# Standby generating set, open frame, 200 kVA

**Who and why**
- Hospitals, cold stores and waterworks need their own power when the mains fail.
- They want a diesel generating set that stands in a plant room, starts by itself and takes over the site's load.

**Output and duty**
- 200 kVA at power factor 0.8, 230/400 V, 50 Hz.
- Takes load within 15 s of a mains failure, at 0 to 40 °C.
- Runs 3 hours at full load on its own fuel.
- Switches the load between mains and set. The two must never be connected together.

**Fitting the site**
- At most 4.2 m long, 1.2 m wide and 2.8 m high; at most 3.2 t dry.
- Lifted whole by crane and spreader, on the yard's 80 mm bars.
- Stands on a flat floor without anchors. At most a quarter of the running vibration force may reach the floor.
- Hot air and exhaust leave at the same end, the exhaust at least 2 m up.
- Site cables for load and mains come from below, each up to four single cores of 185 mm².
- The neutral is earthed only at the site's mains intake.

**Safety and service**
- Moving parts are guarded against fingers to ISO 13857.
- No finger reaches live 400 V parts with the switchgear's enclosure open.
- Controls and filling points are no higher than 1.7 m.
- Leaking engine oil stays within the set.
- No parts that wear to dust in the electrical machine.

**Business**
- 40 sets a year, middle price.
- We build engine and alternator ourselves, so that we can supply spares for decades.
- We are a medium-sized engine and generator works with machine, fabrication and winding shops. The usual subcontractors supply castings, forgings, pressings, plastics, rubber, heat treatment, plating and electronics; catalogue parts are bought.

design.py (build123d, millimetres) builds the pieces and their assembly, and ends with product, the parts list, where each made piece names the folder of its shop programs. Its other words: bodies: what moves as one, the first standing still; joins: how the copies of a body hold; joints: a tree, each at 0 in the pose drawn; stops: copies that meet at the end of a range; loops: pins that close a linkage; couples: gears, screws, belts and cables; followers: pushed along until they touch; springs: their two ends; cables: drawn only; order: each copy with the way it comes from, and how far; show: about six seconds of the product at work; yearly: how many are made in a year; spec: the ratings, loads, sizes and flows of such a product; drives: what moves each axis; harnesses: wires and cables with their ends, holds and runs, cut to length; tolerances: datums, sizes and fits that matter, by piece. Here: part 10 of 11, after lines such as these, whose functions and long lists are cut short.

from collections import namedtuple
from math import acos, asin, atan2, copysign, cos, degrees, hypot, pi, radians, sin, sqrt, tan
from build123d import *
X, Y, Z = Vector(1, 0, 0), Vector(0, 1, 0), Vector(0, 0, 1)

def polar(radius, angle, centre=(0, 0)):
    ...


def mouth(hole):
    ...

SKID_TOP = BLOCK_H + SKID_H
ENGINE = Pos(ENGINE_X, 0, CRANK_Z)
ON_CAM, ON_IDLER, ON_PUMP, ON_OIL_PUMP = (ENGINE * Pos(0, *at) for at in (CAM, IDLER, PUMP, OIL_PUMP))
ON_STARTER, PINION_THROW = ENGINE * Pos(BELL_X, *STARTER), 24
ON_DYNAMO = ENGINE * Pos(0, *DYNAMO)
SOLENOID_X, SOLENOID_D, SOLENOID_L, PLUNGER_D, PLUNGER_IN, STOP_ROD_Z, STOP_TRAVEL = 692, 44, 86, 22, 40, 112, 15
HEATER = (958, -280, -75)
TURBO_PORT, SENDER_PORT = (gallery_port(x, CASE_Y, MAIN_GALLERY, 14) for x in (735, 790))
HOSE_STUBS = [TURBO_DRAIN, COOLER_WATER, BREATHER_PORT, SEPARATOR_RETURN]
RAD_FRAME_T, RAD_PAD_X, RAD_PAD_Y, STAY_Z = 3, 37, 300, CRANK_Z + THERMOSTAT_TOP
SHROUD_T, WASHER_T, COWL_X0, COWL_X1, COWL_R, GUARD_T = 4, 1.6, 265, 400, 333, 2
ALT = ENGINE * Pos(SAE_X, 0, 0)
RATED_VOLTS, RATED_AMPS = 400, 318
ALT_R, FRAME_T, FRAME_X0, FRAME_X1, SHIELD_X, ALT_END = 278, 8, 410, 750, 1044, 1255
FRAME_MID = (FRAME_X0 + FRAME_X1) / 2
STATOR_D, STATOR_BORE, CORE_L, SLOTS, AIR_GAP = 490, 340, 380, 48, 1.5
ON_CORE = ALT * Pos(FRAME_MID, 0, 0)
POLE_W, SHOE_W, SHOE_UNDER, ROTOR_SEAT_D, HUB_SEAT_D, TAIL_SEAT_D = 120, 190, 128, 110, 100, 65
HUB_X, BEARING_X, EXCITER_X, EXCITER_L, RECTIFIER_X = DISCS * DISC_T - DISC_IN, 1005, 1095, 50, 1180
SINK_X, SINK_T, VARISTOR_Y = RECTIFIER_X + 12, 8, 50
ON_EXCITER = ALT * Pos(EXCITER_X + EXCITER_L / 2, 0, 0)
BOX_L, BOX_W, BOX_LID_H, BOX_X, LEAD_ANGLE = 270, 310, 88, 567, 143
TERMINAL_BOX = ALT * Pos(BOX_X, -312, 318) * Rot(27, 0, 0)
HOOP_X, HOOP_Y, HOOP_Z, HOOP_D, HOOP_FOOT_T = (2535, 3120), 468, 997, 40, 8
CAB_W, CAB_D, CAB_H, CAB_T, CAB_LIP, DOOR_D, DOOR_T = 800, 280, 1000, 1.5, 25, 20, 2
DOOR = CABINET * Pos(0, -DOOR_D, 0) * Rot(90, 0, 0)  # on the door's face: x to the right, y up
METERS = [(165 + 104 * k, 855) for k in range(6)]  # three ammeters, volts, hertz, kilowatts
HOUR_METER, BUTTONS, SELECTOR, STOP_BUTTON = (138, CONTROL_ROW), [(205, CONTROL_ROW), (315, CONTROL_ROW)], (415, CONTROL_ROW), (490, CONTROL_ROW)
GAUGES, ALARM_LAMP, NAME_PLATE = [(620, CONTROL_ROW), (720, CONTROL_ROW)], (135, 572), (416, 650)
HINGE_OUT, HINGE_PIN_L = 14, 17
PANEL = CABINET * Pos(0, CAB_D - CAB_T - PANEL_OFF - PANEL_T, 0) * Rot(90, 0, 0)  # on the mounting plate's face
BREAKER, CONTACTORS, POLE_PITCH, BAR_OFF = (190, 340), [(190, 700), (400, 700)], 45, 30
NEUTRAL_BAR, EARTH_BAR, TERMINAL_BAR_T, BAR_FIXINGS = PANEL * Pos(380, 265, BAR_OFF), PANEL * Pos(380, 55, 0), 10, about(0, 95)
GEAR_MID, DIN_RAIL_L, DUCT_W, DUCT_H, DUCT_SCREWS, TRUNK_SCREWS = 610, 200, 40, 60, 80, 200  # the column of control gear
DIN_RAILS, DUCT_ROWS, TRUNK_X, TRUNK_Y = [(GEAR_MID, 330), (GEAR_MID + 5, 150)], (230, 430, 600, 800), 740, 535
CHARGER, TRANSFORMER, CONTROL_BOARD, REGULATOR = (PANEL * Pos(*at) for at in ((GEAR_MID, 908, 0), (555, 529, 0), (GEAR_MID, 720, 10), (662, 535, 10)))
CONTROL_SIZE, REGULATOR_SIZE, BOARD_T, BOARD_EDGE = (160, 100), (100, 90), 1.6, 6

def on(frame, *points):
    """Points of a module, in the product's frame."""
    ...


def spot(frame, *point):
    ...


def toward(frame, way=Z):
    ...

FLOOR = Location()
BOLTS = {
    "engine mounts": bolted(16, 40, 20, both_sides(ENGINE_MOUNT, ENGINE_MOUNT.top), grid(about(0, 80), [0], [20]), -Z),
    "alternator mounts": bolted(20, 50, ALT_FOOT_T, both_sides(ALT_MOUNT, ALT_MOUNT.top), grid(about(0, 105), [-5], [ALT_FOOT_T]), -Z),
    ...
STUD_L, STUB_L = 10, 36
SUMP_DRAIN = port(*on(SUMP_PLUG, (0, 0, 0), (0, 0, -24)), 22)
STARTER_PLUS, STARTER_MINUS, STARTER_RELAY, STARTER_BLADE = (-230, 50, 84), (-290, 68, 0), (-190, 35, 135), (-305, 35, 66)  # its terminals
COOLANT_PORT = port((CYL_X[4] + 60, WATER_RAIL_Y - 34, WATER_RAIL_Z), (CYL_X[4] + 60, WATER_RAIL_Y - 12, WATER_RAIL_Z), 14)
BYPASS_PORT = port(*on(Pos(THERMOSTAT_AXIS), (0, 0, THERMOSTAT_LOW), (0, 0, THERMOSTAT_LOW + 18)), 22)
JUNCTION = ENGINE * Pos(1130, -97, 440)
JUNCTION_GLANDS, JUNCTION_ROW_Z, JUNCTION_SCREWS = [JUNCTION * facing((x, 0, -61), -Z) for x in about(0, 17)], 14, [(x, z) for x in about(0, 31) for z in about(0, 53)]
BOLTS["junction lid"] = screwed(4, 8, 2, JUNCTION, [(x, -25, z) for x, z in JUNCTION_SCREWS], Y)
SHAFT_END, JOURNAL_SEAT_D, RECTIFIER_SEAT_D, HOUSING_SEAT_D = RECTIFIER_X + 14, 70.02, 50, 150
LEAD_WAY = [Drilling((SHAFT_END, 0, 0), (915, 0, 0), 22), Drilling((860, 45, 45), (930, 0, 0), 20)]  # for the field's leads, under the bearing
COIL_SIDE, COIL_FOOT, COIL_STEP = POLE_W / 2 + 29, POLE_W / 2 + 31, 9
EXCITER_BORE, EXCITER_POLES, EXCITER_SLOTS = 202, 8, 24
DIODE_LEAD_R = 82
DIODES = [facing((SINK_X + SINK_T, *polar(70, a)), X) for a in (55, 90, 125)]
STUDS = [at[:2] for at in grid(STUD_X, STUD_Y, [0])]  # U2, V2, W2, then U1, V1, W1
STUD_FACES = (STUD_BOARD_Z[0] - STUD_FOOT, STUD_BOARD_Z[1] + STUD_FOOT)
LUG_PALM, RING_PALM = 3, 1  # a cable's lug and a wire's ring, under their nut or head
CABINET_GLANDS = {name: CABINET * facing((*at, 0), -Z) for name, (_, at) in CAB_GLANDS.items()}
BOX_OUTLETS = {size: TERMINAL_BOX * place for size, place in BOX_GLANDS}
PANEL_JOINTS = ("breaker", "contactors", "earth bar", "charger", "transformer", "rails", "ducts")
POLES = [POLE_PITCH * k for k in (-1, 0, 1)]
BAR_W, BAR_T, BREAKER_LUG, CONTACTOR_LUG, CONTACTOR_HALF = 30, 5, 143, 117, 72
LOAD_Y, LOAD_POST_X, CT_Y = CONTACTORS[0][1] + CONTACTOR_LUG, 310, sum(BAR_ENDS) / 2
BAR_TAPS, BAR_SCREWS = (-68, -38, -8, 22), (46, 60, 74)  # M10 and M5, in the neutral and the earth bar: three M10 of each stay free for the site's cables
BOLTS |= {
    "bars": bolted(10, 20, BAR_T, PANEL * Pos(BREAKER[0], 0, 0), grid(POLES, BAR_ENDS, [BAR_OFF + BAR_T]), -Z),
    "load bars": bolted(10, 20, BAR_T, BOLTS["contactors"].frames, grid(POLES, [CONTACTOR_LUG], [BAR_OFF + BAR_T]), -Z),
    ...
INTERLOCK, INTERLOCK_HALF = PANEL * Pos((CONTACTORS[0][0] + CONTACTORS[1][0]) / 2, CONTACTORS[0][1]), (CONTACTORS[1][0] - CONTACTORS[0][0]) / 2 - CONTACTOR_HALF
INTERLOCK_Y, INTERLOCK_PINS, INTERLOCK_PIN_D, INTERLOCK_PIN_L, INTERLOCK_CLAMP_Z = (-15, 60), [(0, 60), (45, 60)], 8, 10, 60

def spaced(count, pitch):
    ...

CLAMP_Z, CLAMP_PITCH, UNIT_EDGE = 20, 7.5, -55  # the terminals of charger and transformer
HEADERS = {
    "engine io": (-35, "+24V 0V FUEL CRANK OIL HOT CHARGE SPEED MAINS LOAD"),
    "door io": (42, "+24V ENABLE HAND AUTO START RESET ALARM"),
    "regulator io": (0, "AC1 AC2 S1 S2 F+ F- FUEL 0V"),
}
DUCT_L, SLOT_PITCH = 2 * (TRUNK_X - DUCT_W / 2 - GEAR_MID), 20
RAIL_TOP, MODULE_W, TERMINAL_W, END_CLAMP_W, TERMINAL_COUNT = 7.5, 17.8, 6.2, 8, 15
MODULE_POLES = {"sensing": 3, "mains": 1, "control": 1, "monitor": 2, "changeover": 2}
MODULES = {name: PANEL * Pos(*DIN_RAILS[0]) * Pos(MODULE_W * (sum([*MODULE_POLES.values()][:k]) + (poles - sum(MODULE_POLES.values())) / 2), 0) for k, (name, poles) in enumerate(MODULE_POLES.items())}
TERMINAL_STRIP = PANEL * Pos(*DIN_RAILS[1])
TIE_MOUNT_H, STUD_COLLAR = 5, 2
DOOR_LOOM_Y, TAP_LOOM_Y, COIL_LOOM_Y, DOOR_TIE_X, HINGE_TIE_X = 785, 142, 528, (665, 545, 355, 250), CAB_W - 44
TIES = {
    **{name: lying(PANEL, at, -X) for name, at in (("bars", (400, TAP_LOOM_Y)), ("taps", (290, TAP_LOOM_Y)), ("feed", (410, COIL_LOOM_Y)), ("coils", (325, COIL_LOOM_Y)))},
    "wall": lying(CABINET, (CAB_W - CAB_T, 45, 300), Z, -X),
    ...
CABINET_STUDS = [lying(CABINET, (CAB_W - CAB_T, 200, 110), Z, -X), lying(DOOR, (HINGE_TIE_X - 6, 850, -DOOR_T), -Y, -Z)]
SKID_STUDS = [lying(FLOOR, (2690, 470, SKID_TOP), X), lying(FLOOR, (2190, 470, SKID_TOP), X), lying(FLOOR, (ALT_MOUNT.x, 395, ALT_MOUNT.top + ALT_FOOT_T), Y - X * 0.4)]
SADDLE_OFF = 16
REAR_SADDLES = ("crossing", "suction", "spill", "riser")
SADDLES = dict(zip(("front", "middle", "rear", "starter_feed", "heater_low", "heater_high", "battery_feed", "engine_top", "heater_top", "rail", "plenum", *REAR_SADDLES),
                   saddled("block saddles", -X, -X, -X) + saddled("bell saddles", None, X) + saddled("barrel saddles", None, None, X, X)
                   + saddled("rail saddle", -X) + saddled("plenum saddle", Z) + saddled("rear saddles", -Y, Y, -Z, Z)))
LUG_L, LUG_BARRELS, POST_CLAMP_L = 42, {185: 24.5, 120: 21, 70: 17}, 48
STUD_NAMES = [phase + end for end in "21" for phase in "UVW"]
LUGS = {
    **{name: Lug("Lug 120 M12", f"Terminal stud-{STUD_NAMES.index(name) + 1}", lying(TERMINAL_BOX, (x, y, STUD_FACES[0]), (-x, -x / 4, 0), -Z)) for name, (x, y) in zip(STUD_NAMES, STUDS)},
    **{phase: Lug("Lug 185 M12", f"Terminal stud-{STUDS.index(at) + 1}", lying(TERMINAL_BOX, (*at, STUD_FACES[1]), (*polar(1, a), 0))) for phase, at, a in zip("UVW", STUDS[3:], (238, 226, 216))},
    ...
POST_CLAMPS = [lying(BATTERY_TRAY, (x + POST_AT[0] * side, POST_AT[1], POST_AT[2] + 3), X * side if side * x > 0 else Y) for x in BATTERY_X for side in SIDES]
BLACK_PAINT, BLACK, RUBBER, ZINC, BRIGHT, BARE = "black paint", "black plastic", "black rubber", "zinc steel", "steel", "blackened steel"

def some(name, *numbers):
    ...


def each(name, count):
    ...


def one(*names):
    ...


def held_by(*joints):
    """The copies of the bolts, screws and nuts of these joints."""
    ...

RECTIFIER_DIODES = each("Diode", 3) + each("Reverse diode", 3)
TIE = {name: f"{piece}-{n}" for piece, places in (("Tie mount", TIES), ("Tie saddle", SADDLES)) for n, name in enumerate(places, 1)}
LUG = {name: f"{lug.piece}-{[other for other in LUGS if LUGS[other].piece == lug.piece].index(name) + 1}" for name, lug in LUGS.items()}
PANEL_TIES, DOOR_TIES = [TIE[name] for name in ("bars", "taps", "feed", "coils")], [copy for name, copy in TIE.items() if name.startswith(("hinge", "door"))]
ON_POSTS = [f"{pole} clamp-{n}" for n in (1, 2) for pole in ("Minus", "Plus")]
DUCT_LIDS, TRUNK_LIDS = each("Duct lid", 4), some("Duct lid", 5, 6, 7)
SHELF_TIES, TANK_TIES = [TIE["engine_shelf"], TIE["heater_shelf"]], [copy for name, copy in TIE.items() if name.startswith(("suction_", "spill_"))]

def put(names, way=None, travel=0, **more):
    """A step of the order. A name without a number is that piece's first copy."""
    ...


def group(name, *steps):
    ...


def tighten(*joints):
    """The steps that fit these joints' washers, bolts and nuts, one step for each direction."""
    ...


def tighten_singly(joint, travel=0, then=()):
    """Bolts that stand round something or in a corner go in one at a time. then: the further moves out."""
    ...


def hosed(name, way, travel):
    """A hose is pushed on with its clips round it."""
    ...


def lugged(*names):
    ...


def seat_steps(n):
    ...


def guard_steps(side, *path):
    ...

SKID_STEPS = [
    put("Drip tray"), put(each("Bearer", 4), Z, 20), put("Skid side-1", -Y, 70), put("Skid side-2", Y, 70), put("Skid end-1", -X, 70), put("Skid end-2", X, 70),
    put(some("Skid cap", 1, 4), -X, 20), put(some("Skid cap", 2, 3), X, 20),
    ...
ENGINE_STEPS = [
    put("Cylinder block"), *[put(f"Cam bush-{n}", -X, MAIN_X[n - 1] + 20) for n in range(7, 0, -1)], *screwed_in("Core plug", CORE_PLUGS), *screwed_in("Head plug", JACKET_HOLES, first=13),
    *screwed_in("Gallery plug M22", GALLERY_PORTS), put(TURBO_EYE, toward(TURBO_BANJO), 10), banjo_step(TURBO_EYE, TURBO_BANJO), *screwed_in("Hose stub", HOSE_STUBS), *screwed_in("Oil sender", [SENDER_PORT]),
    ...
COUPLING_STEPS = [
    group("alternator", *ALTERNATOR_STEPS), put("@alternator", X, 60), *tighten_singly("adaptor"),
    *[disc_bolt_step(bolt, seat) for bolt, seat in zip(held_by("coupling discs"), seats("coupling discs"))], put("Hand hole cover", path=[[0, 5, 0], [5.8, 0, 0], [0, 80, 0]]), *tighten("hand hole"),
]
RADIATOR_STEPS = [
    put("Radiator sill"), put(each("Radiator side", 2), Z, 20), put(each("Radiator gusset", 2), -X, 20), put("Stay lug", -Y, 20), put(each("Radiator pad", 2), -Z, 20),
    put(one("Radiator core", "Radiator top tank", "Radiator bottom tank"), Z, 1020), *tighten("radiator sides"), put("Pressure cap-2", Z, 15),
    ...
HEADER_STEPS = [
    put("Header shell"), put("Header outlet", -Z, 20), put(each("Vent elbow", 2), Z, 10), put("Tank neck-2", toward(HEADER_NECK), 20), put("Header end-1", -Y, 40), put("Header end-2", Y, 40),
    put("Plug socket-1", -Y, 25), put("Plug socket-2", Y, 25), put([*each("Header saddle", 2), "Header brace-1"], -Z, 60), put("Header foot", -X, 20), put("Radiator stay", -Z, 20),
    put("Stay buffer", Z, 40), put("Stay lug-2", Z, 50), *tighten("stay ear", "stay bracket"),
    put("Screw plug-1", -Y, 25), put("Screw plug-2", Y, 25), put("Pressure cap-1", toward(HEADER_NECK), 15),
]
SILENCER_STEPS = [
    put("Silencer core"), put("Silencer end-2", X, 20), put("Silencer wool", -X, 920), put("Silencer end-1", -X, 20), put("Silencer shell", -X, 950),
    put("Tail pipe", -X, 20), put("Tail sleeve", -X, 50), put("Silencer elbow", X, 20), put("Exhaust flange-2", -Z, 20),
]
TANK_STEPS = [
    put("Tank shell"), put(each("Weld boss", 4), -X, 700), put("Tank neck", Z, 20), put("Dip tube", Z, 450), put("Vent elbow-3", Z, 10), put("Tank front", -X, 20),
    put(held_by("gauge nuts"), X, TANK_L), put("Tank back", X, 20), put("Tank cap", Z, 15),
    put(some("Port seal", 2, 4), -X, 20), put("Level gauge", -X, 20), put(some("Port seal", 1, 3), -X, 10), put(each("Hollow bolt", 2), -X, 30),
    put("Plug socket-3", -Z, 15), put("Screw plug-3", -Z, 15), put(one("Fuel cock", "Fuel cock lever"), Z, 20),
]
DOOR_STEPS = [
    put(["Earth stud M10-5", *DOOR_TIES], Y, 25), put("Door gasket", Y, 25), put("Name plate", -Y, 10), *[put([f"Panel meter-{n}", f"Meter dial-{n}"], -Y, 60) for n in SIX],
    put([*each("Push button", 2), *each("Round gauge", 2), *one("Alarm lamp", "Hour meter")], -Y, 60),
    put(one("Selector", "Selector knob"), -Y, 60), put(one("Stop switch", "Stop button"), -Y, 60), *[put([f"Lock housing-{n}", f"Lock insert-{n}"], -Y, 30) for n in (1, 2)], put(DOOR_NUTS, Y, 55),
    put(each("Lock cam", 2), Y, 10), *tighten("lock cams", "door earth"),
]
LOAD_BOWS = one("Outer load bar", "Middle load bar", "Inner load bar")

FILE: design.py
PANEL_STEPS = [
    put("Mounting plate"), put(one("Breaker", "Breaker toggle"), -Y, 20), put("Trunk duct", -Y, 20),
    group("changeover", put("Contactor-1"), put("Changeover interlock", X, 25), put("Contactor-2", X, 25)), put("@changeover", -Y, 45),
    put([*each("DIN rail", 2), *each("Wiring duct", 4), *one("Battery charger", "Excitation transformer"), "Terminal bar-2", *PANEL_TIES], -Y, 45), *tighten(*PANEL_JOINTS),
    *[put(name, -X, DIN_RAIL_L + 5) for name in ("End clamp-2", "Changeover relay", "Mains monitor", "Control breaker-1", "Control breaker-2", "Sensing breaker", "End clamp-1", "End clamp-4", "Terminal strip", "End clamp-3")],
    put([*each("Bar insulator", 5), *each("Cover post", 4), *each("Board post", 8)], -Y, 45), put(one("Control board", "Regulator board", "Terminal bar"), -Y, 90), *tighten("control board", "regulator", "neutral bar"),
    *[step for n, (screw, bow, bolt, nut) in enumerate(zip(held_by("transformer clamps"), LOAD_BOWS, held_by("load terminals"), held_by("load terminals nuts")), 1) for step in (
        group(f"phase {n}", put(f"Phase bar-{n}"), put(f"Current transformer-{n}", Z, 85), put(screw, -Y, 17)), put(f"@phase {n}", -Y, 180),
        group(f"load bar {n}", put(bow), put(held_by("load terminals washers")[n - 1], Y, 10), put(bolt, Y, 51), put(f"Terminal pillar-{n}", -Y, 46),
              put(held_by("load terminals nuts washers")[n - 1], -Y, 22), put(nut, -Y, 22)), put(f"@load bar {n}", -Y, 180))],
    *tighten("bars", "load bars", "bar supports", "mains terminals"),
]
CABINET_STEPS = [
    put("Cabinet body"), put(some("Weld boss", 5, 6, 7, 8), -Y, 290), put(["Earth stud M10-4", TIE["wall"]], -X, 30), put("Cabinet floor", -Z, 30), put("Cabinet roof", Z, 30), put(each("Hinge base", 2), X, 20),
    put(["Gland M63-2", *each("Gland M25", 2), *some("Gland M20", 2, 3), *each("Blanking plug", 2)], -Z, 20), put([*each("Gland nut M63", 3), *each("Gland nut M25", 2), *each("Gland nut M20", 2)], Z, 20),
    group("panel", *PANEL_STEPS), put("@panel", -Y, 290), *tighten("mounting plate"),
]
ORDER = [
    group("skid", *SKID_STEPS), put("@skid"), put(each("Floor block", 4), -Z, 20), *[step for n in range(1, 5) for step in seat_steps(n)],
    put(each("Battery", 2), Z, 220), put("Battery clamp", Z, 20), *tighten("battery clamp"), put(ON_POSTS, Z, 60),
    group("power unit", *ENGINE_STEPS, *COUPLING_STEPS), put("@power unit", Z, 400), *tighten_singly("alternator mounts"),
    *[put(bolt, path=[[0, 0, 58], [0, side * 300, 0]]) for bolt, side in zip(held_by("engine mounts"), (-1, -1, 1, 1))],
    group("radiator", *RADIATOR_STEPS), put("@radiator", -X, 420), *tighten_singly("radiator mounts", then=[[COWL_X1 + 25 - RAD_PAD_X, 0, 0]]),
    *guard_steps("Near", [0, -100, 0], [0, -31, -19], [0, -270, 0]), *guard_steps("Far", [0, 400, 0]), *tighten_singly("fan guard"),
    *hosed("Top hose", Z, 120), *hosed("Bottom hose", -Y, 330), put("Heater pipe", path=[[31, 0, 0], [0, -200, 0]]), *hosed("Heater hose", -Y, 60), *hosed("Drain hose", Z, 60),
    group("header tank", *HEADER_STEPS), put("@header tank", Z, 100), *tighten("header tank", "stay", "stay foot"), *hosed("Fill hose", -Y, 60),
    group("stand", put(each("Stand hoop", 2)), put(each("Shelf rail", 4), Z, 20), put(each("Hoop foot", 4) + SHELF_TIES, -Z, 20)), put("@stand", X, 750),
    group("fuel tank", *TANK_STEPS, put(TANK_TIES, -X, 20)), put("@fuel tank", Z, 30), *tighten("fuel tank"),
    group("cabinet", *CABINET_STEPS), put("@cabinet", Z, 60), *tighten_singly("cabinet", travel=45),
    group("riser", put("Exhaust elbow"), put("Exhaust flex", Z, 30), put("Exhaust flange-1", Z, 20)), put("@riser", X, 30), *tighten_singly("exhaust elbow"), put("Exhaust strut", -Y, 120),
    put("Exhaust gasket", Z, 10), group("silencer", *SILENCER_STEPS), put("@silencer", Z, 30), *tighten_singly("exhaust flanges"), put("U-bolt", Z, 175), *tighten("U-bolt nuts"),
    put(each("Earth stud M10", 3), Z, 30), *[put(TIE[name], toward(place), 15) for name, place in SADDLES.items() if name not in REAR_SADDLES],
    *tighten("block saddles", "bell saddles", "barrel saddles", "rail saddle", "plenum saddle"),
    *lugged("U_pole", "V_pole", "W_pole", "N_bar", "PE_bar", "PE_skid", "PE_strap", "PE_foot", "switched", "live", "plus", "minus"),
    *tighten("earth nuts", "isolator nuts", "starter terminals"), put("Junction lid", -Y, 20), *tighten("junction lid"),
    *tighten("set terminals", "neutral lugs", "earth lugs", "bar screws", "cabinet earth"), put(DUCT_LIDS, -Y, 220), *[put(lid, -Y, 220) for lid in TRUNK_LIDS],
    group("touch cover", put("Touch cover"), put("Touch cover side", Y, 10)), put("@touch cover", -Y, 280), *tighten("touch cover"),
    group("door", put("Cabinet door"), put(each("Hinge leaf", 2), X, 20), *DOOR_STEPS), put("@door", path=[[0, 0, HINGE_PIN_L + 1], [8.5, 0, 0], [0, -80, 0]]),
]


# ---- Wiring
# Supplies and what they feed
#   400 V, 318 A: stator - terminal board - four silicone cores of 185 mm2 - breaker - bars 30 x 5 - set contactor - load bars; the mains come in by the second contactor
#   230 V, 8 A from the mains: coolant heater 1500 W (3 x 1.5 mm2), battery charger, contactor coils through the interlock's NC contacts
#   24 V, 110 Ah: batteries - isolator - starter 5400 W (70 mm2); charging alternator 45 A (10 mm2); negative on the starter's body
#   24 V, 6 A: control board, selector and emergency stop - junction box (12 x 1.5 mm2) - starter relay, stop solenoid, oil pressure and coolant senders
#   24 V, 21 A for 0.5 s: starter's terminal - junction box - the stop solenoid's timer relay and pull winding (2.5 mm2, 0.7 V lost)
#   Excitation, 60 V, 3 A: regulator - exciter field (2 x 1.5 mm2); exciter armature - six diodes - poles, 46 A
TERMINAL_L = {"ring": 11, "ferrule": 5, "spade": 12, "plug": 10}  # the free wire starts this far out
BRANCH_OFF = 14  # a branch leaves its loom this far before its terminal


def terminal(copy, by, frame, at, out, names="", pitch=0, row=X):
    """A wire's end, or a row of named ones. out: the way the wire leaves."""
    names = names.split()
    places = {name: spot(frame, Vector(at) + row * step) for name, step in zip(names, spaced(len(names), pitch))}
    return {"on": copy, "by": by, "at": spot(frame, *at), "out": toward(frame, out), **({"pins": places} if names else {})}


def eyelet(copy, size, frame, at, out, up=Z):
    return {**terminal(copy, f"ring M{size}", frame, at, out), "row": toward(frame, up)}


def crimped(*names, **more):
    """The ends of cables in their lugs, which are crimped once the cable is through its glands."""
    section = lambda lug: int(lug.piece.split()[1])
    mouth_of = lambda lug: (LUG_L, 0, LUG_BARRELS[section(lug)] / 2 + 0.5)
    return {name: {**terminal(lug.on, "ring " + lug.piece.split()[2], lug.place, mouth_of(lug), X), "drawn": LUG[name], "mm2": section(lug), "fitted_in_place": True, **more} for name, lug in LUGS.items() if name in names}


def header(copy, ref, frame, size, name):
    return {"board": copy, "ref": ref, "at": spot(frame, HEADERS[name][0], -size[1] / 2, BOARD_T + 4), "out": toward(frame, -Y), "fitted_in_place": True}


def fork(frame, at, along):
    return {"at": spot(frame, *at), "along": toward(frame, along)}


def tied(name, d):
    """A bundle of this diameter, tied to its mount."""
    return {"tie": TIE[name], **fork(TIES[name] if name in TIES else SADDLES[name] * Pos(0, SADDLE_OFF), (0, 0, TIE_MOUNT_H + d / 2 + 0.3), X)}


def gripped(copy, gland):
    return {"by": copy, **fork(gland, (0, 0, 8), Z)}


def fixed(how, copy, frame, at, along):
    return {"by": how, "on": copy, **fork(frame, at, along)}


def cable(kind, d, first, last, *cores):
    """cores: the net, which also names its pins, its colour and its amps."""
    return {"kind": kind, "d": d, "from": first, "to": last, "cores": [[net, net, net, colour, amps] for net, colour, amps in cores]}


def merged(*looms):
    ends, holds, runs = zip(*looms)
    return {k: v for part in ends for k, v in part.items()}, {k: v for part in holds for k, v in part.items()}, sum(runs, [])


def run(frame, *stops, bend=12, slack=0, **more):
    """From end or hold to end or hold, by way of points of the frame."""
    return [stop if isinstance(stop, str) else spot(frame, *stop) for stop in stops], bend, slack, more


def laid(points, bend):
    """The length of a wire that is bent round these corners."""
    legs = [b - a for a, b in zip(points, points[1:])]
    turns = [(radians(a.get_angle(b)), min(a.length, b.length)) for a, b in zip(legs, legs[1:])]
    return sum(leg.length for leg in legs) - sum(min(bend * tan(a / 2), room) * (2 - a / tan(a / 2)) for a, room in turns if a > 0.01)


def harness(name, ends, holds, runs, nets=(), **more):
    """nets: name, wire, amps, and then each chain of pins that it joins."""
    starts = {key: Vector(item["at"]) + Vector(item.get("out", (0, 0, 0))) * TERMINAL_L.get(item.get("drawn", item.get("by", "plug")).split()[0], 0) for key, item in (ends | holds).items()}

    def measured(stops, bend, slack, options):
        marks = [k for k, stop in enumerate(stops) if isinstance(stop, str)]
        spans = [(stops[a + 1:b], starts[stops[a]], stops[b]) for a, b in zip(marks, marks[1:])]
        via = [item for points, first, last in spans for item in (round(laid([first, *map(Vector, points), starts[last]], bend) + slack + 0.5), *points, last)]
        return {"via": [stops[0], *via], "dressed": not slack, **options}

    pins_of = lambda chain: [pin if "." in pin else pin + ".1" for pin in chain.split()]
    wires = [[net, a, b, wire, amps] for net, wire, amps, *chains in nets for chain in chains for a, b in zip(pins_of(chain), pins_of(chain)[1:])]
    return {"name": name, "ends": ends, "holds": holds, "runs": [measured(*r) for r in runs], "wires": wires, **more}


STRIP = {"x1": "F+ F-", "x2": "B+ 0V FUEL CRANK OIL BAR HOT DEG CHARGE SPEED", "x3": "L N PE"}  # field, engine, heater
DC, DC_FEED, DC_RETURN, AC, NEUTRAL, PE, CT_WIRE = (f"{size} mm2 flex {colour}" for size, colour in (
    (0.75, "blue"), (1.5, "blue"), (0.75, "white"), (1.5, "red"), (1.5, "light blue"), (2.5, "green-yellow"), (1.5, "grey")))


def screw_row(copy, frame, y, names, pitch, x=0):
    return terminal(copy, "ferrule", frame, (x, y, CLAMP_Z), Y * (y / abs(y)), names, pitch)


def strip_row(group, side):
    names, places = STRIP[group].split(), dict(zip(" ".join(STRIP.values()).split(), spaced(TERMINAL_COUNT, TERMINAL_W)))
    return screw_row("Terminal strip-1", TERMINAL_STRIP, 24 * side, STRIP[group], TERMINAL_W, (places[names[0]] + places[names[-1]]) / 2)


def within(frame, item):
    return (frame.inverse() * Pos(*item["at"])).position


def from_the_right(frame, items):
    return sorted(items, key=lambda name: -within(frame, items[name]).X)


def duct_loom():
    modules = (("sensing", "Sensing breaker-1", "1 3 5", "2 4 6"), ("mains", "Control breaker-2", "1", "2"), ("control", "Control breaker-1", "1", "2"),
               ("monitor", "Mains monitor-1", "L X N", "11 12 14"), ("changeover", "Changeover relay-1", "A1 13 21", "A2 14 22"))
    row = lambda side, suffix: {name + suffix: screw_row(copy, MODULES[name], 45 * side, names[side > 0], 11 if MODULE_POLES[name] == 2 else MODULE_W) for name, copy, *names in modules}
    ducted = [
        {**row(-1, "_in"), **{name: strip_row(name, 1) for name in STRIP}},
        {**row(1, ""), "trafo": screw_row("Excitation transformer-1", TRANSFORMER, UNIT_EDGE, "P1 P2 PE AC1 AC2 S1 S2", CLAMP_PITCH),
         "avr": header("Regulator board-1", "J1", REGULATOR, REGULATOR_SIZE, "regulator io")},
        {"engine": header("Control board-1", "J1", CONTROL_BOARD, CONTROL_SIZE, "engine io"), "door": header("Control board-1", "J2", CONTROL_BOARD, CONTROL_SIZE, "door io")},
        {"charger": screw_row("Battery charger-1", CHARGER, UNIT_EDGE, "L N PE P M", CLAMP_PITCH)},
    ]
    ends, holds = {}, {f"trunk{n}": fork(PANEL, (TRUNK_X, y, CLAMP_Z), Y) for n, y in enumerate(DUCT_ROWS[:-1], 1)}
    runs, slots = [run(PANEL, *holds, **{"in": "Trunk duct-1"})], [GEAR_MID + x for x in spaced(int(DUCT_L // SLOT_PITCH), SLOT_PITCH)]
    for n, (y, units) in enumerate(zip(DUCT_ROWS, ducted), 1):
        exits = {name: min(slots, key=lambda x: abs(x - within(PANEL, end).X)) for name, end in units.items()}
        forks = {x: f"duct{n}_{k}" for k, x in enumerate(sorted(set(exits.values())), 1) if f"trunk{n}" in holds}
        ends, holds = ends | units, holds | {name: fork(PANEL, (x + BRANCH_OFF, y, CLAMP_Z), X) for x, name in forks.items()}
        runs += [run(PANEL, *forks.values(), f"trunk{n}", **{"in": f"Wiring duct-{n}"})] * bool(forks)
        for name, x in exits.items():
            start, side = [forks[x]] if forks else [f"trunk{n - 1}", (TRUNK_X, y, CLAMP_Z)], 1 if within(PANEL, units[name]).Y > y else -1
            runs.append(run(PANEL, *start, (x, y, CLAMP_Z), (x, y + side * (DUCT_W / 2 + 4), CLAMP_Z), name))
    return ends, holds, runs

def bar_loom():
    """From the ducts' open ends to the taps, bars, coils and current transformers."""
    low, tap_z, ct_y, ct_z, gap_x, out_x = 9, BAR_OFF - 8, CT_Y - 42, BAR_OFF + 22, (CONTACTORS[0][0] + CONTACTORS[1][0]) / 2, GEAR_MID - DUCT_L / 2 - 16
    poles, coil_y = [BREAKER[0] + x for x in POLES], CONTACTORS[0][1] - 60
    ends = {"mains_tap": terminal("Contactor-2", "spade 6.3", PANEL * Pos(*CONTACTORS[1]), (POLE_PITCH, -CONTACTOR_LUG - 15, tap_z), -Y),
            "interlock": terminal("Changeover interlock-1", "ferrule", INTERLOCK, (0, INTERLOCK_Y[0], INTERLOCK_CLAMP_Z), -Y, "11 12 21 22", CLAMP_PITCH),
            **{name: terminal(f"Contactor-{n}", "ferrule", PANEL, (CONTACTORS[n - 1][0] + side * CONTACTOR_HALF, coil_y, 30), X * side, "A1 A2", 10, Z) for n, name, side in ((1, "set_coil", 1), (2, "mains_coil", -1))}}
    holds = {**{name: tied(name, 7) for name in ("bars", "taps", "feed", "coils")}, "at_bars": fork(PANEL, (446, 180, 25), Y), "at_coils": fork(PANEL, (gap_x, coil_y - 45, 30), Y),
             "at_feed": fork(PANEL, (CONTACTORS[1][0] + POLE_PITCH + 18, COIL_LOOM_Y, tap_z), X)}
    runs = [run(PANEL, "duct1_1", (446, DUCT_ROWS[0], CLAMP_Z), "at_bars", (446, TAP_LOOM_Y, low), "bars", "taps", "at_tap3", "at_tap2"),
            run(PANEL, "duct3_1", (out_x, DUCT_ROWS[2], CLAMP_Z), (out_x, COIL_LOOM_Y, tap_z), "at_feed", "feed", "coils", (gap_x, COIL_LOOM_Y, low), "at_coils"),
            run(PANEL, "at_feed", (CONTACTORS[1][0] + POLE_PITCH, COIL_LOOM_Y, tap_z), "mains_tap"), run(PANEL, "coils", (gap_x, COIL_LOOM_Y, low), (gap_x - 12, ct_y, ct_z), "at_ct3", "at_ct2"),
            *[run(PANEL, "at_coils", (gap_x, coil_y, 30), name) for name in ("set_coil", "mains_coil")],
            run(PANEL, "at_coils", (gap_x, coil_y - 30, 30), (gap_x, coil_y, INTERLOCK_CLAMP_Z), "interlock")]
    for n, (x, screw) in enumerate(zip(poles, BAR_SCREWS), 1):
        ends |= {f"tap{n}": terminal("Breaker-1", "spade 6.3", PANEL, (x, BREAKER[1] - BREAKER_LUG - 15, tap_z), -Y),
                 f"ct{n}": terminal(f"Current transformer-{n}", "ferrule", PANEL, (x, CT_Y - 15, ct_z), -Y, "S1 S2", 10),
                 **{f"{bar}{n}": eyelet(f"Terminal bar-{k}", 5, frame, (screw, 0, TERMINAL_BAR_T), out) for k, bar, frame, out in ((1, "n", NEUTRAL_BAR, -Y), (2, "pe", EARTH_BAR, Y))}}
        holds |= {f"at_tap{n}": fork(PANEL, (x + 20, TAP_LOOM_Y, tap_z), X), f"at_ct{n}": fork(PANEL, (x + BRANCH_OFF, ct_y, ct_z), X)} if n > 1 else {}
        runs += [run(PANEL, f"at_tap{max(n, 2)}", (x, TAP_LOOM_Y, tap_z), f"tap{n}"), run(PANEL, f"at_ct{max(n, 2)}", (x, ct_y, ct_z), f"ct{n}"),
                 run(NEUTRAL_BAR, "at_bars", (screw, -28, TERMINAL_BAR_T + 3), f"n{n}"), run(EARTH_BAR, "at_bars", (screw, 80, TERMINAL_BAR_T + 3), f"pe{n}")]
    return ends, holds, runs


def door_loom():
    units = [*[(name, f"Panel meter-{n}", at, 55, names) for n, (name, at, names) in enumerate(zip(("amps1", "amps2", "amps3", "volts", "hertz", "watts"), METERS, ["1 2"] * 5 + ["1 2 L N"]), 1)],
             ("hours", "Hour meter-1", HOUR_METER, 55, "P M"), ("start", "Push button-1", BUTTONS[0], 45, "13 14"), ("reset", "Push button-2", BUTTONS[1], 45, "13 14"),
             ("selector", "Selector-1", SELECTOR, 50, "14 13 24"), ("stop", "Stop switch-1", STOP_BUTTON, 50, "11 12"),
             ("oil", "Round gauge-1", GAUGES[0], 50, "P G M"), ("water", "Round gauge-2", GAUGES[1], 50, "P G M"), ("lamp", "Alarm lamp-1", ALARM_LAMP, 45, "X1 X2")]
    loom_z, back_z, wall_x, lamp_x = -14, -88, CAB_W - 13, ALARM_LAMP[0] - 35
    ends = {name: terminal(copy, "ferrule", DOOR, (*at, -deep), -Z, names, 6) for name, copy, at, deep, names in units}
    ends |= {name: eyelet(f"Earth stud M10-{len(SKID_STUDS) + n}", 10, CABINET_STUDS[n - 1], (0, 0, STUD_COLLAR), X) for n, name in ((1, "body"), (2, "leaf"))}
    along = {**{f"at_{name}": fork(DOOR, (at[0] + BRANCH_OFF, DOOR_LOOM_Y, loom_z), X) for name, _, at, *_ in units[:-1]}, **{f"door{x}": tied(f"door{x}", 13) for x in DOOR_TIE_X}}
    runs = [run(PANEL, "trunk1", (TRUNK_X, 170, CLAMP_Z), (wall_x, 170, 70), (wall_x, 230, 210), "wall", bend=30, cover="ties"), run(PANEL, "trunk1", (TRUNK_X, 185, CLAMP_Z), (wall_x + 5, 160, 55), (wall_x + 7, 135, 55), "body"),
            run(PANEL, "wall", (wall_x, 340, 210), (wall_x - 90, 480, 190), (HINGE_TIE_X, 630, 260), "hinge", slack=70, cover="spiral"),
            run(DOOR, "hinge", (HINGE_TIE_X, DOOR_LOOM_Y, loom_z), *from_the_right(DOOR, along), bend=28, cover="ties"),
            run(DOOR, "at_water", (HINGE_TIE_X - 6, DOOR_LOOM_Y + 10, loom_z), "leaf"),
            run(DOOR, "at_hours", (lamp_x, DOOR_LOOM_Y, loom_z), "door_lamp", (lamp_x, 625, -10), (lamp_x, 610, back_z), (*ALARM_LAMP, back_z), "lamp"),
            *[run(DOOR, f"at_{name}", (at[0], DOOR_LOOM_Y, loom_z), (at[0], DOOR_LOOM_Y, back_z), (*at, back_z), name) for name, _, at, *_ in units[:-1]]]
    once_hung = lambda items: {name: item if name == "body" else {**item, "after": "@door"} for name, item in items.items()}
    return once_hung(ends), {"wall": tied("wall", 13), **once_hung({**along, "hinge": tied("hinge", 13), "door_lamp": tied("door_lamp", 4)})}, runs


CONTROL_NETS = [
    ("B+", DC_FEED, 5, "charger.P x2.B+ control_in.1"),
    ("+24V", DC, 3, "control.2 engine.1", "door.1 stop.11"),
    ("+24V", DC, 0.1, "control.2 monitor.11 changeover_in.A1", "stop.11 selector.13 reset.13 start.13 lamp.X1"),
    ("0V", DC_RETURN, 5, "charger.M x2.0V"),
    ("0V", DC_RETURN, 0.4, "x2.0V engine.2 avr.8 water.M oil.M hours.M"),
    ("FUEL", DC, 1, "x2.FUEL engine.3 avr.7 water.P oil.P hours.P"),
    ("ENABLE", DC, 3, "stop.12 door.2"),
    *[(net, DC, 0.1, f"engine.{pin} x2.{net}") for pin, net in enumerate(("CRANK", "OIL", "HOT", "CHARGE", "SPEED"), 4)],
    *[(net, DC, 0.1, chain) for net, chain in (
        ("BAR", "x2.BAR oil.G"), ("DEG", "x2.DEG water.G"), ("MAINS", "monitor.14 engine.9"), ("LOAD", "engine.10 changeover.A2"),
        ("HAND", "selector.14 door.3"), ("AUTO", "selector.24 door.4"), ("START", "start.14 door.5"), ("RESET", "reset.14 door.6"), ("ALARM", "door.7 lamp.X2"))],
    *[(net, AC, 0.1 if net[0] == "S" else 3, f"avr.{pin} {unit}.{net}") for pin, (unit, net) in enumerate(zip(["trafo"] * 4 + ["x1"] * 2, HEADERS["regulator io"][1].split()), 1)],
    *[(net, "2.5 mm2 silicone black", 1, f"tap{n} sensing_in.{2 * n - 1}") for n, net in enumerate("UVW", 1)],
    ("L1", AC, 1, "changeover_in.13 sensing.2 watts.L hertz.1 volts.1"), ("L2", AC, 0.6, "trafo.P1 sensing.4 volts.2"), ("L3", AC, 0.6, "sensing.6 trafo.P2"),
    ("NET", "2.5 mm2 silicone black", 8, "mains_tap mains_in.1"),
    ("L", AC, 6.5, "mains.2 x3.L"), ("L", AC, 1.5, "mains.2 monitor_in.L changeover_in.21 charger.L"),
    ("SET_CALL", AC, 0.5, "changeover.14 interlock.11"), ("SET_ON", AC, 0.5, "interlock.12 set_coil.A1"),  # 11-12 is shut only while the mains contactor is open
    ("NET_CALL", AC, 0.5, "changeover.22 interlock.21"), ("NET_ON", AC, 0.5, "interlock.22 mains_coil.A1"),  # 21-22 only while the set's is open
    ("N", NEUTRAL, 7, "n3 x3.N"), ("N", NEUTRAL, 1, "x3.N monitor_in.N charger.N", "n2 mains_coil.A2 set_coil.A2", "n1 watts.N hertz.2"),
    ("I1", CT_WIRE, 4, "ct1.S1 watts.1"), ("I1A", CT_WIRE, 4, "watts.2 amps1.1"), ("I2", CT_WIRE, 4, "ct2.S1 amps2.1"), ("I3", CT_WIRE, 4, "ct3.S1 amps3.1"),
    ("I0", CT_WIRE, 4, "amps1.2 amps2.2 amps3.2 ct1.S2 ct2.S2 ct3.S2"), ("I0>PE", PE, 0, "ct3.S2 pe1"),
    ("PE", PE, 0, "pe2 x3.PE trafo.PE charger.PE", "pe3 body leaf"),
]


STATOR_WIRE, POWER_WIRE, EARTH_WIRE, POWER_BEND, FIELD_AMPS, GAP_R = "120 mm2 silicone", "185 mm2 silicone", "70 mm2 flex green-yellow", 46, 46, 257.5
EARTH_BEND, IN_CABINET = 38, {"after": LUG["minus"]}  # the cabinet is wired once all lugs lie on their terminals
PHASE_COLOURS = {"U": "brown", "V": "black", "W": "grey"}


def ahead(name, length):
    """A point on a cable, this far out of its lug."""
    return beyond(crimped(name)[name], length)


def stator_leads():
    """Six tails run from the rear winding head over the core's back and up to the studs."""
    head_x, ends, runs, nets = FRAME_MID + CORE_L / 2 + 72, {}, [], []
    for k, (x, y) in enumerate(sorted(STUDS, key=lambda at: (-at[1], at[0]))):
        name, angle, side = STUD_NAMES[STUDS.index((x, y))], LEAD_ANGLE - 10 + 4.6 * k, 1 if x > 0 else -1
        at = lambda along, r: (along, *polar(r, angle))
        ends |= {f"{name}_tail": terminal("Stator winding-1", "lead", ALT, at(head_x - 25, 218), Vector(*at(-0.9, 1)).normalized()), **crimped(name)}
        under_stud = tuple((ALT.inverse() * TERMINAL_BOX * Pos(-28 * side, y - 21 * side, STUD_FACES[0] - 11)).position)
        runs.append(run(ALT, f"{name}_tail", at(head_x - 62, GAP_R), at(BOX_X - 26 * side, GAP_R), under_stud, name, bend=POWER_BEND))
        nets.append((name[0] if x > 0 else "N", f"{STATOR_WIRE} {PHASE_COLOURS[name[0]]}", RATED_AMPS, f"{name}_tail {name}"))
    return harness("Stator leads", ends, {}, runs, nets, after="@terminal board")


def in_series(coil, frames, x, y, r, bend):
    """Each coil's end is joined to the next one's start. Gives the ends, the runs and the chains."""
    ends = {f"coil{n}{end}": terminal(f"{coil}-{n}", "solder", frame, (x, side * y, r), X) for n, frame in enumerate(frames, 1) for end, side in (("a", 1), ("b", -1))}
    runs = [run(FLOOR, f"coil{n}b", spot(a, x + bend + 3, -y, r), spot(b, x + bend + 3, y, r), f"coil{n + 1}a", bend=bend) for n, (a, b) in enumerate(zip(frames, frames[1:]), 1)]
    return ends, runs, [f"coil{n}b coil{n + 1}a" for n in range(1, len(frames))]


def rotor_wiring():
    """Exciter armature - diodes - heat sinks - through the shaft - the four poles."""
    coil_x, tip_x, wire = CORE_L / 2 + COIL_SIDE - POLE_W / 2 + 5, SINK_X + SINK_T + 21, "6 mm2 silicone"
    ends, runs, links = in_series("Field coil", [ON_CORE * Rot(90 * k, 0, 0) for k in range(4)], coil_x, 45, 114, 16)
    on_shaft = lambda x, r=47.5: (x, *polar(r, 45))
    holds = {"bore": fork(ALT, (SHAFT_END - 6, 0, 0), X), "band": fixed("tape", "Rotor shaft-1", ALT, on_shaft(856), X)}  # a resin-bonded glass bandage
    runs += [run(ALT, "bore", LEAD_WAY[1].end, on_shaft(878), "band", bend=20),
             *[run(ALT, "band", on_shaft(826), (826, *at), name, bend=16) for name, at in (("coil1a", (45, 114)), ("coil4b", (114, 45)))]]
    nets = [("POLES+", f"{wire} red", FIELD_AMPS, "sink1 coil1a"), ("POLES-", f"{wire} black", FIELD_AMPS, "sink2 coil4b"), *[(f"POLE{n}", f"{wire} white", FIELD_AMPS, link) for n, link in enumerate(links, 1)]]
    for n, sink in enumerate(BOLTS["heat sinks"].frames, 1):
        ends |= {f"sink{n}": terminal(f"Diode heat sink-{n}", "weld", sink, (SINK_X + SINK_T, 0, 52), X),
                 f"tails{n}": terminal("Exciter winding-1", "lead", sink, (EXCITER_X + EXCITER_L + 22, DIODE_LEAD_R, 0), X, "U V W", 3, Z)}
        holds[f"fan{n}"] = fork(sink, (SINK_X + 8, DIODE_LEAD_R, 0), X)
        runs += [run(sink, f"sink{n}", (tip_x, 0, 52), (tip_x, 0, 3), "bore", bend=16), run(sink, f"tails{n}", f"fan{n}")]
        for k, (phase, seat) in enumerate(zip("UVW", DIODES)):
            name, angle = f"diode{3 * n - 2 + k}", degrees(atan2(seat.position.Z, seat.position.Y))
            ends[name] = terminal(RECTIFIER_DIODES[3 * n - 3 + k], "solder", sink, (tip_x, *polar(2, angle - 60, tuple(seat.position)[1:])), Vector(0, *polar(1, angle - 60)))
            runs.append(run(sink, f"fan{n}", *[(tip_x, *polar(DIODE_LEAD_R + 6 * bool(a), a)) for a in (0, *range(round(angle) - 17 - 35 * k, round(angle), 35))], name))
            nets.append((f"EX_{phase}", "4 mm2 silicone white", 27, f"tails{n}.{phase} {name}"))
    return harness("Rotor", ends, holds, runs, nets, after="Diode-1")


def field_wiring():
    """The eight exciter coils, and their cable through the alternator to the regulator's terminals."""
    coil_x, angle = EXCITER_L / 2 + 17, LEAD_ANGLE - 14.5
    frames = [ON_EXCITER * Rot(360 * k / EXCITER_POLES, 0, 0) for k in range(EXCITER_POLES)]
    ends, runs, links = in_series("Exciter field coil", frames, coil_x, 8, 125, 9)
    at = lambda x, r, a=angle: (x, *polar(r, a))
    ends |= {"jacket": {"by": "strip", **fork(ALT, at(EXCITER_X + 55.5, 166, 67.5), X)}, "x1": {**strip_row("x1", -1), **IN_CABINET}}
    holds = {"core": fixed("tape", "Exciter field core-1", ALT, at(EXCITER_X + 12, 166, 67.5), X), "box": gripped("Gland M20-1", BOX_OUTLETS[20]),
             "cabinet": {**gripped("Gland M20-2", CABINET_GLANDS["field"]), **IN_CABINET}}
    runs += [*[run(FLOOR, "jacket", spot(ALT, *at(EXCITER_X + 82, 166, 67.5)), spot(frame, coil_x + 15, y, 125), name, bend=9) for name, frame, y in (("coil1a", frames[0], 8), ("coil8b", frames[-1], -8))],
             run(ALT, "jacket", "core", slack=0.1), run(ALT, "core", at(EXCITER_X - 10, 166, 67.5), at(SHIELD_X, 200, 70), at(SHIELD_X - 50, 225, 75), at(930, 235, 110), at(860, GAP_R), at(BOX_X - 25, GAP_R), at(BOX_X - 30, 305),
                 at(BOX_X - 88, 335, 135), at(BOX_X - 85, 415, 153), "box", bend=28, slack=4),
             run(FLOOR, "box", spot(BOX_OUTLETS[20], 0, 0, 45), (2290, -462, 660), (2400, -440, 575), (2530, -400, 550), (2660, -350, 590), (2790, -290, 780), spot(CABINET_GLANDS["field"], 0, 0, 60), "cabinet", bend=80, slack=5),
             run(PANEL, "cabinet", (400, 45, 80), (480, 60, 110), (560, 60, 50), (572, 95, CLAMP_Z), "x1", bend=28, slack=4)]
    wire = "1.5 mm2 silicone"
    nets = [("F+", f"{wire} brown", 3, "jacket.F+ coil1a"), ("F-", f"{wire} blue", 3, "jacket.F- coil8b"), *[(f"FIELD{n}", f"{wire} white", 3, link) for n, link in enumerate(links, 1)]]
    return harness("Exciter field", ends, holds, runs, nets, cables=[cable("2x1.5 silicone cable", 6.9, "x1", "jacket", ("F+", "brown", 3), ("F-", "blue", 3))], after="Gland M20-1")


def power_cable():
    """Four sheathed single cores, from the terminal board to breaker and neutral bar. Their sheaths end behind the glands."""
    gland, lane = CABINET_GLANDS["main"], STUD_FACES[1] + 12
    ends = {**crimped(*"UVWN"), **crimped("U_pole", "V_pole", "W_pole", "N_bar", **IN_CABINET),
            "in_box": {"by": "strip", **fork(BOX_OUTLETS[63], (0, 0, -14), -Z)}, "in_cabinet": {"by": "strip", **fork(gland, (0, 0, -20), -Z)}}
    holds = {"box": gripped("Gland M63-1", BOX_OUTLETS[63]), "cabinet": {**gripped("Gland M63-2", gland), **IN_CABINET}, "boot": fork(FLOOR, (2367, -493, 719), Vector(4, -7, -6).normalized())}
    lanes = {"V": [(7, -58, lane)], "W": [(-8, 2, lane), (-14, -58, lane)]}
    bow = [(2390, -514, 686), (2426, -511, 649), (2473, -465, 618), (2508, -404, 637), (2538, -361, 690), (2594, -296, 811), (2662, -230, 926)]
    runs = [run(FLOOR, "in_box", "box", slack=0.1), run(FLOOR, "cabinet", "in_cabinet", slack=0.1),
            run(FLOOR, "box", spot(BOX_OUTLETS[63], 0, 0, 50), "boot", bend=95, slack=0.1, cover="turquoise sleeve"), run(FLOOR, "boot", *bow, spot(gland, 0, 0, 50), "cabinet", bend=95, slack=8, cover="ties"),
            *[run(FLOOR, name, ahead(name, 14), *on(TERMINAL_BOX, *lanes.get(name, ())), spot(BOX_OUTLETS[63], 0, 0, -36), "in_box", bend=POWER_BEND, cover="shrink") for name in "UVWN"],
            *[run(FLOOR, "in_cabinet", spot(gland, 0, 0, -45), ahead(name, 25), name, bend=POWER_BEND) for name in ("U_pole", "V_pole", "W_pole", "N_bar")]]
    cores = [*[(phase, colour, RATED_AMPS, f"{phase}_pole") for phase, colour in PHASE_COLOURS.items()], ("N", "blue", 60, "N_bar")]
    nets = [(net, f"{POWER_WIRE} {colour}", amps, f"{net} in_box.{net}", f"in_cabinet.{net} {last}") for net, colour, amps, last in cores]
    return harness("Power", ends, holds, runs, nets, cables=[cable("turquoise 1x185 silicone cable", 23.8, "in_box", "in_cabinet", core[:3]) for core in cores], after=LUG["N"])


def earthing():
    """Earth bar to skid, skid to alternator. The neutral is not switched, so the star point shares the one earth bond at the mains intake."""
    gland, off = CABINET_GLANDS["earth"], HOOP_D / 2 + 7
    holds = {name: {"tie": "Stand hoop-1", **fork(FLOOR, (HOOP_X[0] + off, y, z), along)} for name, y, z, along in (("near", -12, HOOP_Z, Y), ("far", 270, HOOP_Z, Y), ("high", HOOP_Y, 800, -Z), ("low", HOOP_Y, 520, -Z))}
    holds["gland"] = gripped("Gland M25-1", gland)
    runs = [run(FLOOR, "PE_bar", ahead("PE_bar", 50), spot(gland, 0, 0, -147), "gland", bend=EARTH_BEND),
            run(FLOOR, "gland", spot(gland, 0, 0, 90), (HOOP_X[0] + 150, -150, HOOP_Z), (HOOP_X[0] + off, -150, HOOP_Z), "near", "far", (HOOP_X[0] + off, HOOP_Y - 70, HOOP_Z), (HOOP_X[0] + off, HOOP_Y, HOOP_Z - 70), "high", "low",
                (HOOP_X[0] + off, HOOP_Y, 440), ahead("PE_skid", 55) + Z * 110, ahead("PE_skid", 55), "PE_skid", bend=EARTH_BEND),
            run(FLOOR, "PE_foot", ahead("PE_foot", 40), (2335, 470, SKID_TOP + 11), "PE_strap", bend=EARTH_BEND)]
    nets = [("PE", EARTH_WIRE, 0, "PE_bar PE_skid", "PE_foot PE_strap")]
    return harness("Earth", crimped("PE_bar", "PE_skid", "PE_strap", "PE_foot"), holds, runs, nets, **IN_CABINET)


def battery_cables():
    ends = {**crimped("live", "switched", "plus", "minus"),
            **{f"post{k + 1}": {**terminal(f"Battery-{k // 2 + 1}", "ring M10", place, (POST_CLAMP_L, 0, 8.5), X), "drawn": ON_POSTS[k]} for k, place in enumerate(POST_CLAMPS)}}
    holds = {name: tied(name, 13.3) for name in ("battery_feed", "starter_feed")}
    beside = lambda name, step: Vector(holds[name]["at"]) + Vector(holds[name]["along"]) * step
    runs = [run(FLOOR, "post4", (2165, 380, 269), (2150, 360, 420), beside("battery_feed", -80), "battery_feed", beside("battery_feed", 70), (1900, 140, 870), ahead("live", 60), "live", bend=EARTH_BEND),
            run(FLOOR, "switched", ahead("switched", 60), (1752, 60, 875), beside("starter_feed", 30), "starter_feed", beside("starter_feed", -70), (1620, 300, 790), (1470, 365, 790), ahead("plus", 45), "plus", bend=EARTH_BEND),
            run(FLOOR, "post1", (1330, 380, 269), ahead("minus", 60), "minus", bend=EARTH_BEND),
            run(FLOOR, "post2", *[spot(place, POST_CLAMP_L + 48, 0, 8.5) for place in POST_CLAMPS[1:3]], "post3", bend=EARTH_BEND + 2)]
    nets = [("BAT", "70 mm2 flex red", 45, "post4 live"), ("12V", "70 mm2 flex black", 45, "post2 post3"), ("B+", "70 mm2 flex red", 45, "switched plus"), ("0V", "70 mm2 flex black", 45, "post1 minus")]
    return harness("Battery", ends, holds, runs, nets, **IN_CABINET)


def junction_row(y):
    return terminal("Junction box-1", "ferrule", JUNCTION, (0, y, JUNCTION_ROW_Z), -Z, STRIP["x2"], TERMINAL_W)


def engine_loom():
    """From the junction box to solenoid, senders, starter and charging alternator."""
    gland, sleeve, oil, water = JUNCTION_GLANDS[0], {"bend": 20, "cover": "braid"}, ENGINE * mouth(SENDER_PORT), ENGINE * mouth(COOLANT_PORT)
    ends = {"box": junction_row(-12), "solenoid": terminal("Stop solenoid-1", "spade 6.3", ON_PUMP, (SOLENOID_X + SOLENOID_L, 0, STOP_ROD_Z), X, "RUN 0V B+", 11, Y),
            "oil": terminal("Oil sender-1", "spade 6.3", oil, (0, 0, 52), Z, "G WK", 10, Y), "water": terminal("Coolant sender-1", "spade 6.3", water, (0, 0, 20), Z, "G WK", 10, Y),
            "relay": terminal("Starter-1", "spade 6.3", ON_STARTER, STARTER_RELAY, Z), "signals": terminal("Dynamo-1", "spade 6.3", ON_DYNAMO, (45, -30, -15), X, "D W", 10, Z),
            "output": eyelet("Dynamo-1", 6, ON_DYNAMO, (45, -35, 20), -Y, X),
            "plus": eyelet(LUG["plus"], 10, LUGS["plus"].place, (0, -6, LUG_PALM), -Y), "minus": terminal("Starter-1", "spade 6.3", ON_STARTER, STARTER_BLADE, Z)}
    holds = {"gland": gripped("Junction box-1", gland), "split": fork(gland, (0, 0, 36), Z),
             **{name: tied(name, 6) for name in ("riser", "rail")}, **{name: tied(name, 12) for name in ("front", "middle", "rear", "crossing")}}
    _, wall_y, wall_z = holds["rear"]["at"]
    holds["drop"], below = fork(FLOOR, (1375, wall_y, wall_z), X), spot(gland, 0, 0, 70)
    runs = [run(FLOOR, "box", spot(JUNCTION, 0, -12, -8), spot(gland, 0, 0, -18), "gland", "split"),
            run(FLOOR, "split", below, (1600, -135, 895), (1520, -150, 928), (1390, -160, 928), "solenoid", **sleeve),
            run(FLOOR, "split", below, (1646, -88, 880), (1646, -88, 935), (1630, -88, 965), "riser", (1630, -88, 1060), (1595, -180, 1209), "rail", (1470, -180, 1209), (1430, -228, 1230), spot(water, 0, 0, 57), "water", **sleeve),
            run(FLOOR, "split", below, (1633, -92, wall_z), "crossing", (1633, wall_y + 6, wall_z), (1560, wall_y, wall_z), "rear", "drop", "middle", "front", **sleeve),
            run(FLOOR, "front", (690, wall_y, wall_z), (630, 215, 720), (612, 255, 720), "output", **sleeve), run(FLOOR, "front", (690, wall_y, wall_z), (650, 215, 720), (650, 305, 685), "signals", **sleeve),
            run(FLOOR, "drop", (1350, wall_y, wall_z), (1350, 266, 800), spot(oil, 0, 0, 86), "oil", **sleeve), run(FLOOR, "drop", (1350, wall_y, wall_z), (1360, 230, 850), (1430, 289, 820), "relay", **sleeve),
            run(FLOOR, "drop", (1350, wall_y, wall_z), (1380, 250, 800), spot(LUGS["plus"].place, 0, -50, 7), "plus", **sleeve),
            run(FLOOR, "drop", (1340, wall_y, wall_z), (1290, 240, 820), spot(ON_STARTER * Pos(*STARTER_BLADE), 0, 0, 70), "minus", **sleeve)]
    nets = [("B+", "10 mm2 silicone red", 45, "output plus"), ("B+", "2.5 mm2 flex red", 5, "plus box.B+ solenoid.B+"), ("0V", "2.5 mm2 flex black", 5, "minus box.0V solenoid.0V"),
            ("FUEL", "1 mm2 flex blue", 0.6, "box.FUEL solenoid.RUN"), ("CRANK", "1.5 mm2 flex blue", 0.1, "box.CRANK relay"),
            *[(net, "1 mm2 silicone white", 0.1, f"box.{net} {pin}") for net, pin in (("OIL", "oil.WK"), ("BAR", "oil.G"), ("HOT", "water.WK"), ("DEG", "water.G"), ("CHARGE", "signals.D"), ("SPEED", "signals.W"))]]
    return harness("Engine", ends, holds, runs, nets, **IN_CABINET)


def to_cabinet(name, gland, row, d):
    """The last stretch of a cable: over the alternator, under the first hoop, through its gland, to the terminals."""
    place, end = CABINET_GLANDS[name], strip_row(row, -1)
    holds = {"top": tied(f"{name}_top", d), "shelf": tied(f"{name}_shelf", d), "cabinet": gripped(gland, place)}
    x, y, z = holds["shelf"]["at"]
    runs = [run(FLOOR, "top", Vector(holds["top"]["at"]) + X * 60, (2200, y + 30, 880), (HOOP_X[0], y + 10, 955), (x - 60, y, z), "shelf", (x + 80, y, z), (place.position.X - 110, y - 30, 900), spot(place, 0, 0, 105), "cabinet", bend=70, slack=3),
            run(FLOOR, "cabinet", spot(place, 0, 0, -35), Vector(end["at"]) - Z * 35, row, bend=4 * d, slack=3)]
    return {row: end}, holds, runs


def engine_cable():
    gland = JUNCTION_GLANDS[1]
    runs = [run(FLOOR, "box", spot(JUNCTION, 0, 2, -8), spot(gland, 0, 0, -18), "gland", bend=50, slack=0.5),
            run(FLOOR, "gland", spot(gland, 0, 0, 85), (1850, -90, 885), (1960, -55, 865), "top", bend=55, slack=3)]
    cores = [(net, "black", {"B+": 5, "0V": 5, "FUEL": 1}.get(net, 0.1)) for net in STRIP["x2"].split()]
    return harness("Engine cable", *merged(({"box": junction_row(2)}, {"gland": gripped("Junction box-1", gland)}, runs), to_cabinet("engine", "Gland M25-2", "x2", 12.9)),
                   cables=[cable("12x1.5 cable", 12.9, "box", "x2", *cores)], **IN_CABINET)


def heater_cable():
    ends, holds = {"heater": terminal("Coolant heater-1", "lead", ENGINE * Pos(*HEATER), (48, 0, -30), X, "L N PE", 2, Y)}, {name: tied(name, 7.1) for name in ("heater_low", "heater_high")}
    runs = [run(FLOOR, "heater", (1610, -280, 468), (1690, -252, 459), "heater_low", (1800, -258, 459), (1845, -290, 520), (1838, -290, 620), (1832, -250, 670), "heater_high",
                (1832, -190, 780), (1860, -150, 860), (1960, -98, 850), "top", bend=50, slack=3)]
    return harness("Heater cable", *merged((ends, holds, runs), to_cabinet("heater", "Gland M20-3", "x3", 7.1)),
                   cables=[cable("3x1.5 grey cable", 7.1, "heater", "x3", ("L", "brown", 6.5), ("N", "blue", 6.5), ("PE", "green-yellow", 0))], **IN_CABINET)


# ---- Hoses with swaged or clipped ends
def tail(copy, frame, hole=None):
    """Where a hose meets a nipple."""
    return terminal(copy if copy[-1].isdigit() else f"{copy}-1", "fitting", frame * mouth(hole) if hole else frame, (0, 0, 0), Z)


def stub_tail(hole):
    return tail(f"Hose stub-{[*HOSE_STUBS, BYPASS_PORT, SUMP_DRAIN].index(hole) + 1}", ENGINE * mouth(hole) * Pos(0, 0, STUB_L))


def beyond(end, length):
    return Vector(end["at"]) + Vector(end["out"]) * length


def hose_line(name, kind, d, first, *way, **more):
    """way: how far the hose leaves its first end straight, the points and ties that it passes, the same for its last end, and that end."""
    lead, *stops, trail, last = way
    holds = {stop: tied(stop, d) for stop in stops if isinstance(stop, str)}
    runs = [run(FLOOR, "a", beyond(first, lead), *stops, beyond(last, trail), "b", bend=4 * d, slack=0.1)]
    return harness(name, {"a": first, "b": last}, holds, runs, cables=[{"kind": kind, "d": d, "from": "a", "to": "b"}], **more)


def moulded_hose(d, first, lead, *way):
    """A hose that is vulcanised to its shape; its way is given like that of the others."""
    *corners, trail, last = way
    points = [beyond(first, lead), *map(Vector, corners), beyond(last, trail)]
    legs = [((a + b) / 2, (b - a).normalized()) for a, b in zip(points, points[1:])]
    return {"d": d, "finish": RUBBER, "through": [["frame", list(at), list(along)] for at, along in ((first["at"], first["out"]), *legs, (last["at"], -Vector(last["out"])))]}


FUEL_HOSE, HOT_OIL_HOSE, WATER_HOSE = "turquoise NBR fuel hose", "black FKM oil hose", "black EPDM coolant hose"
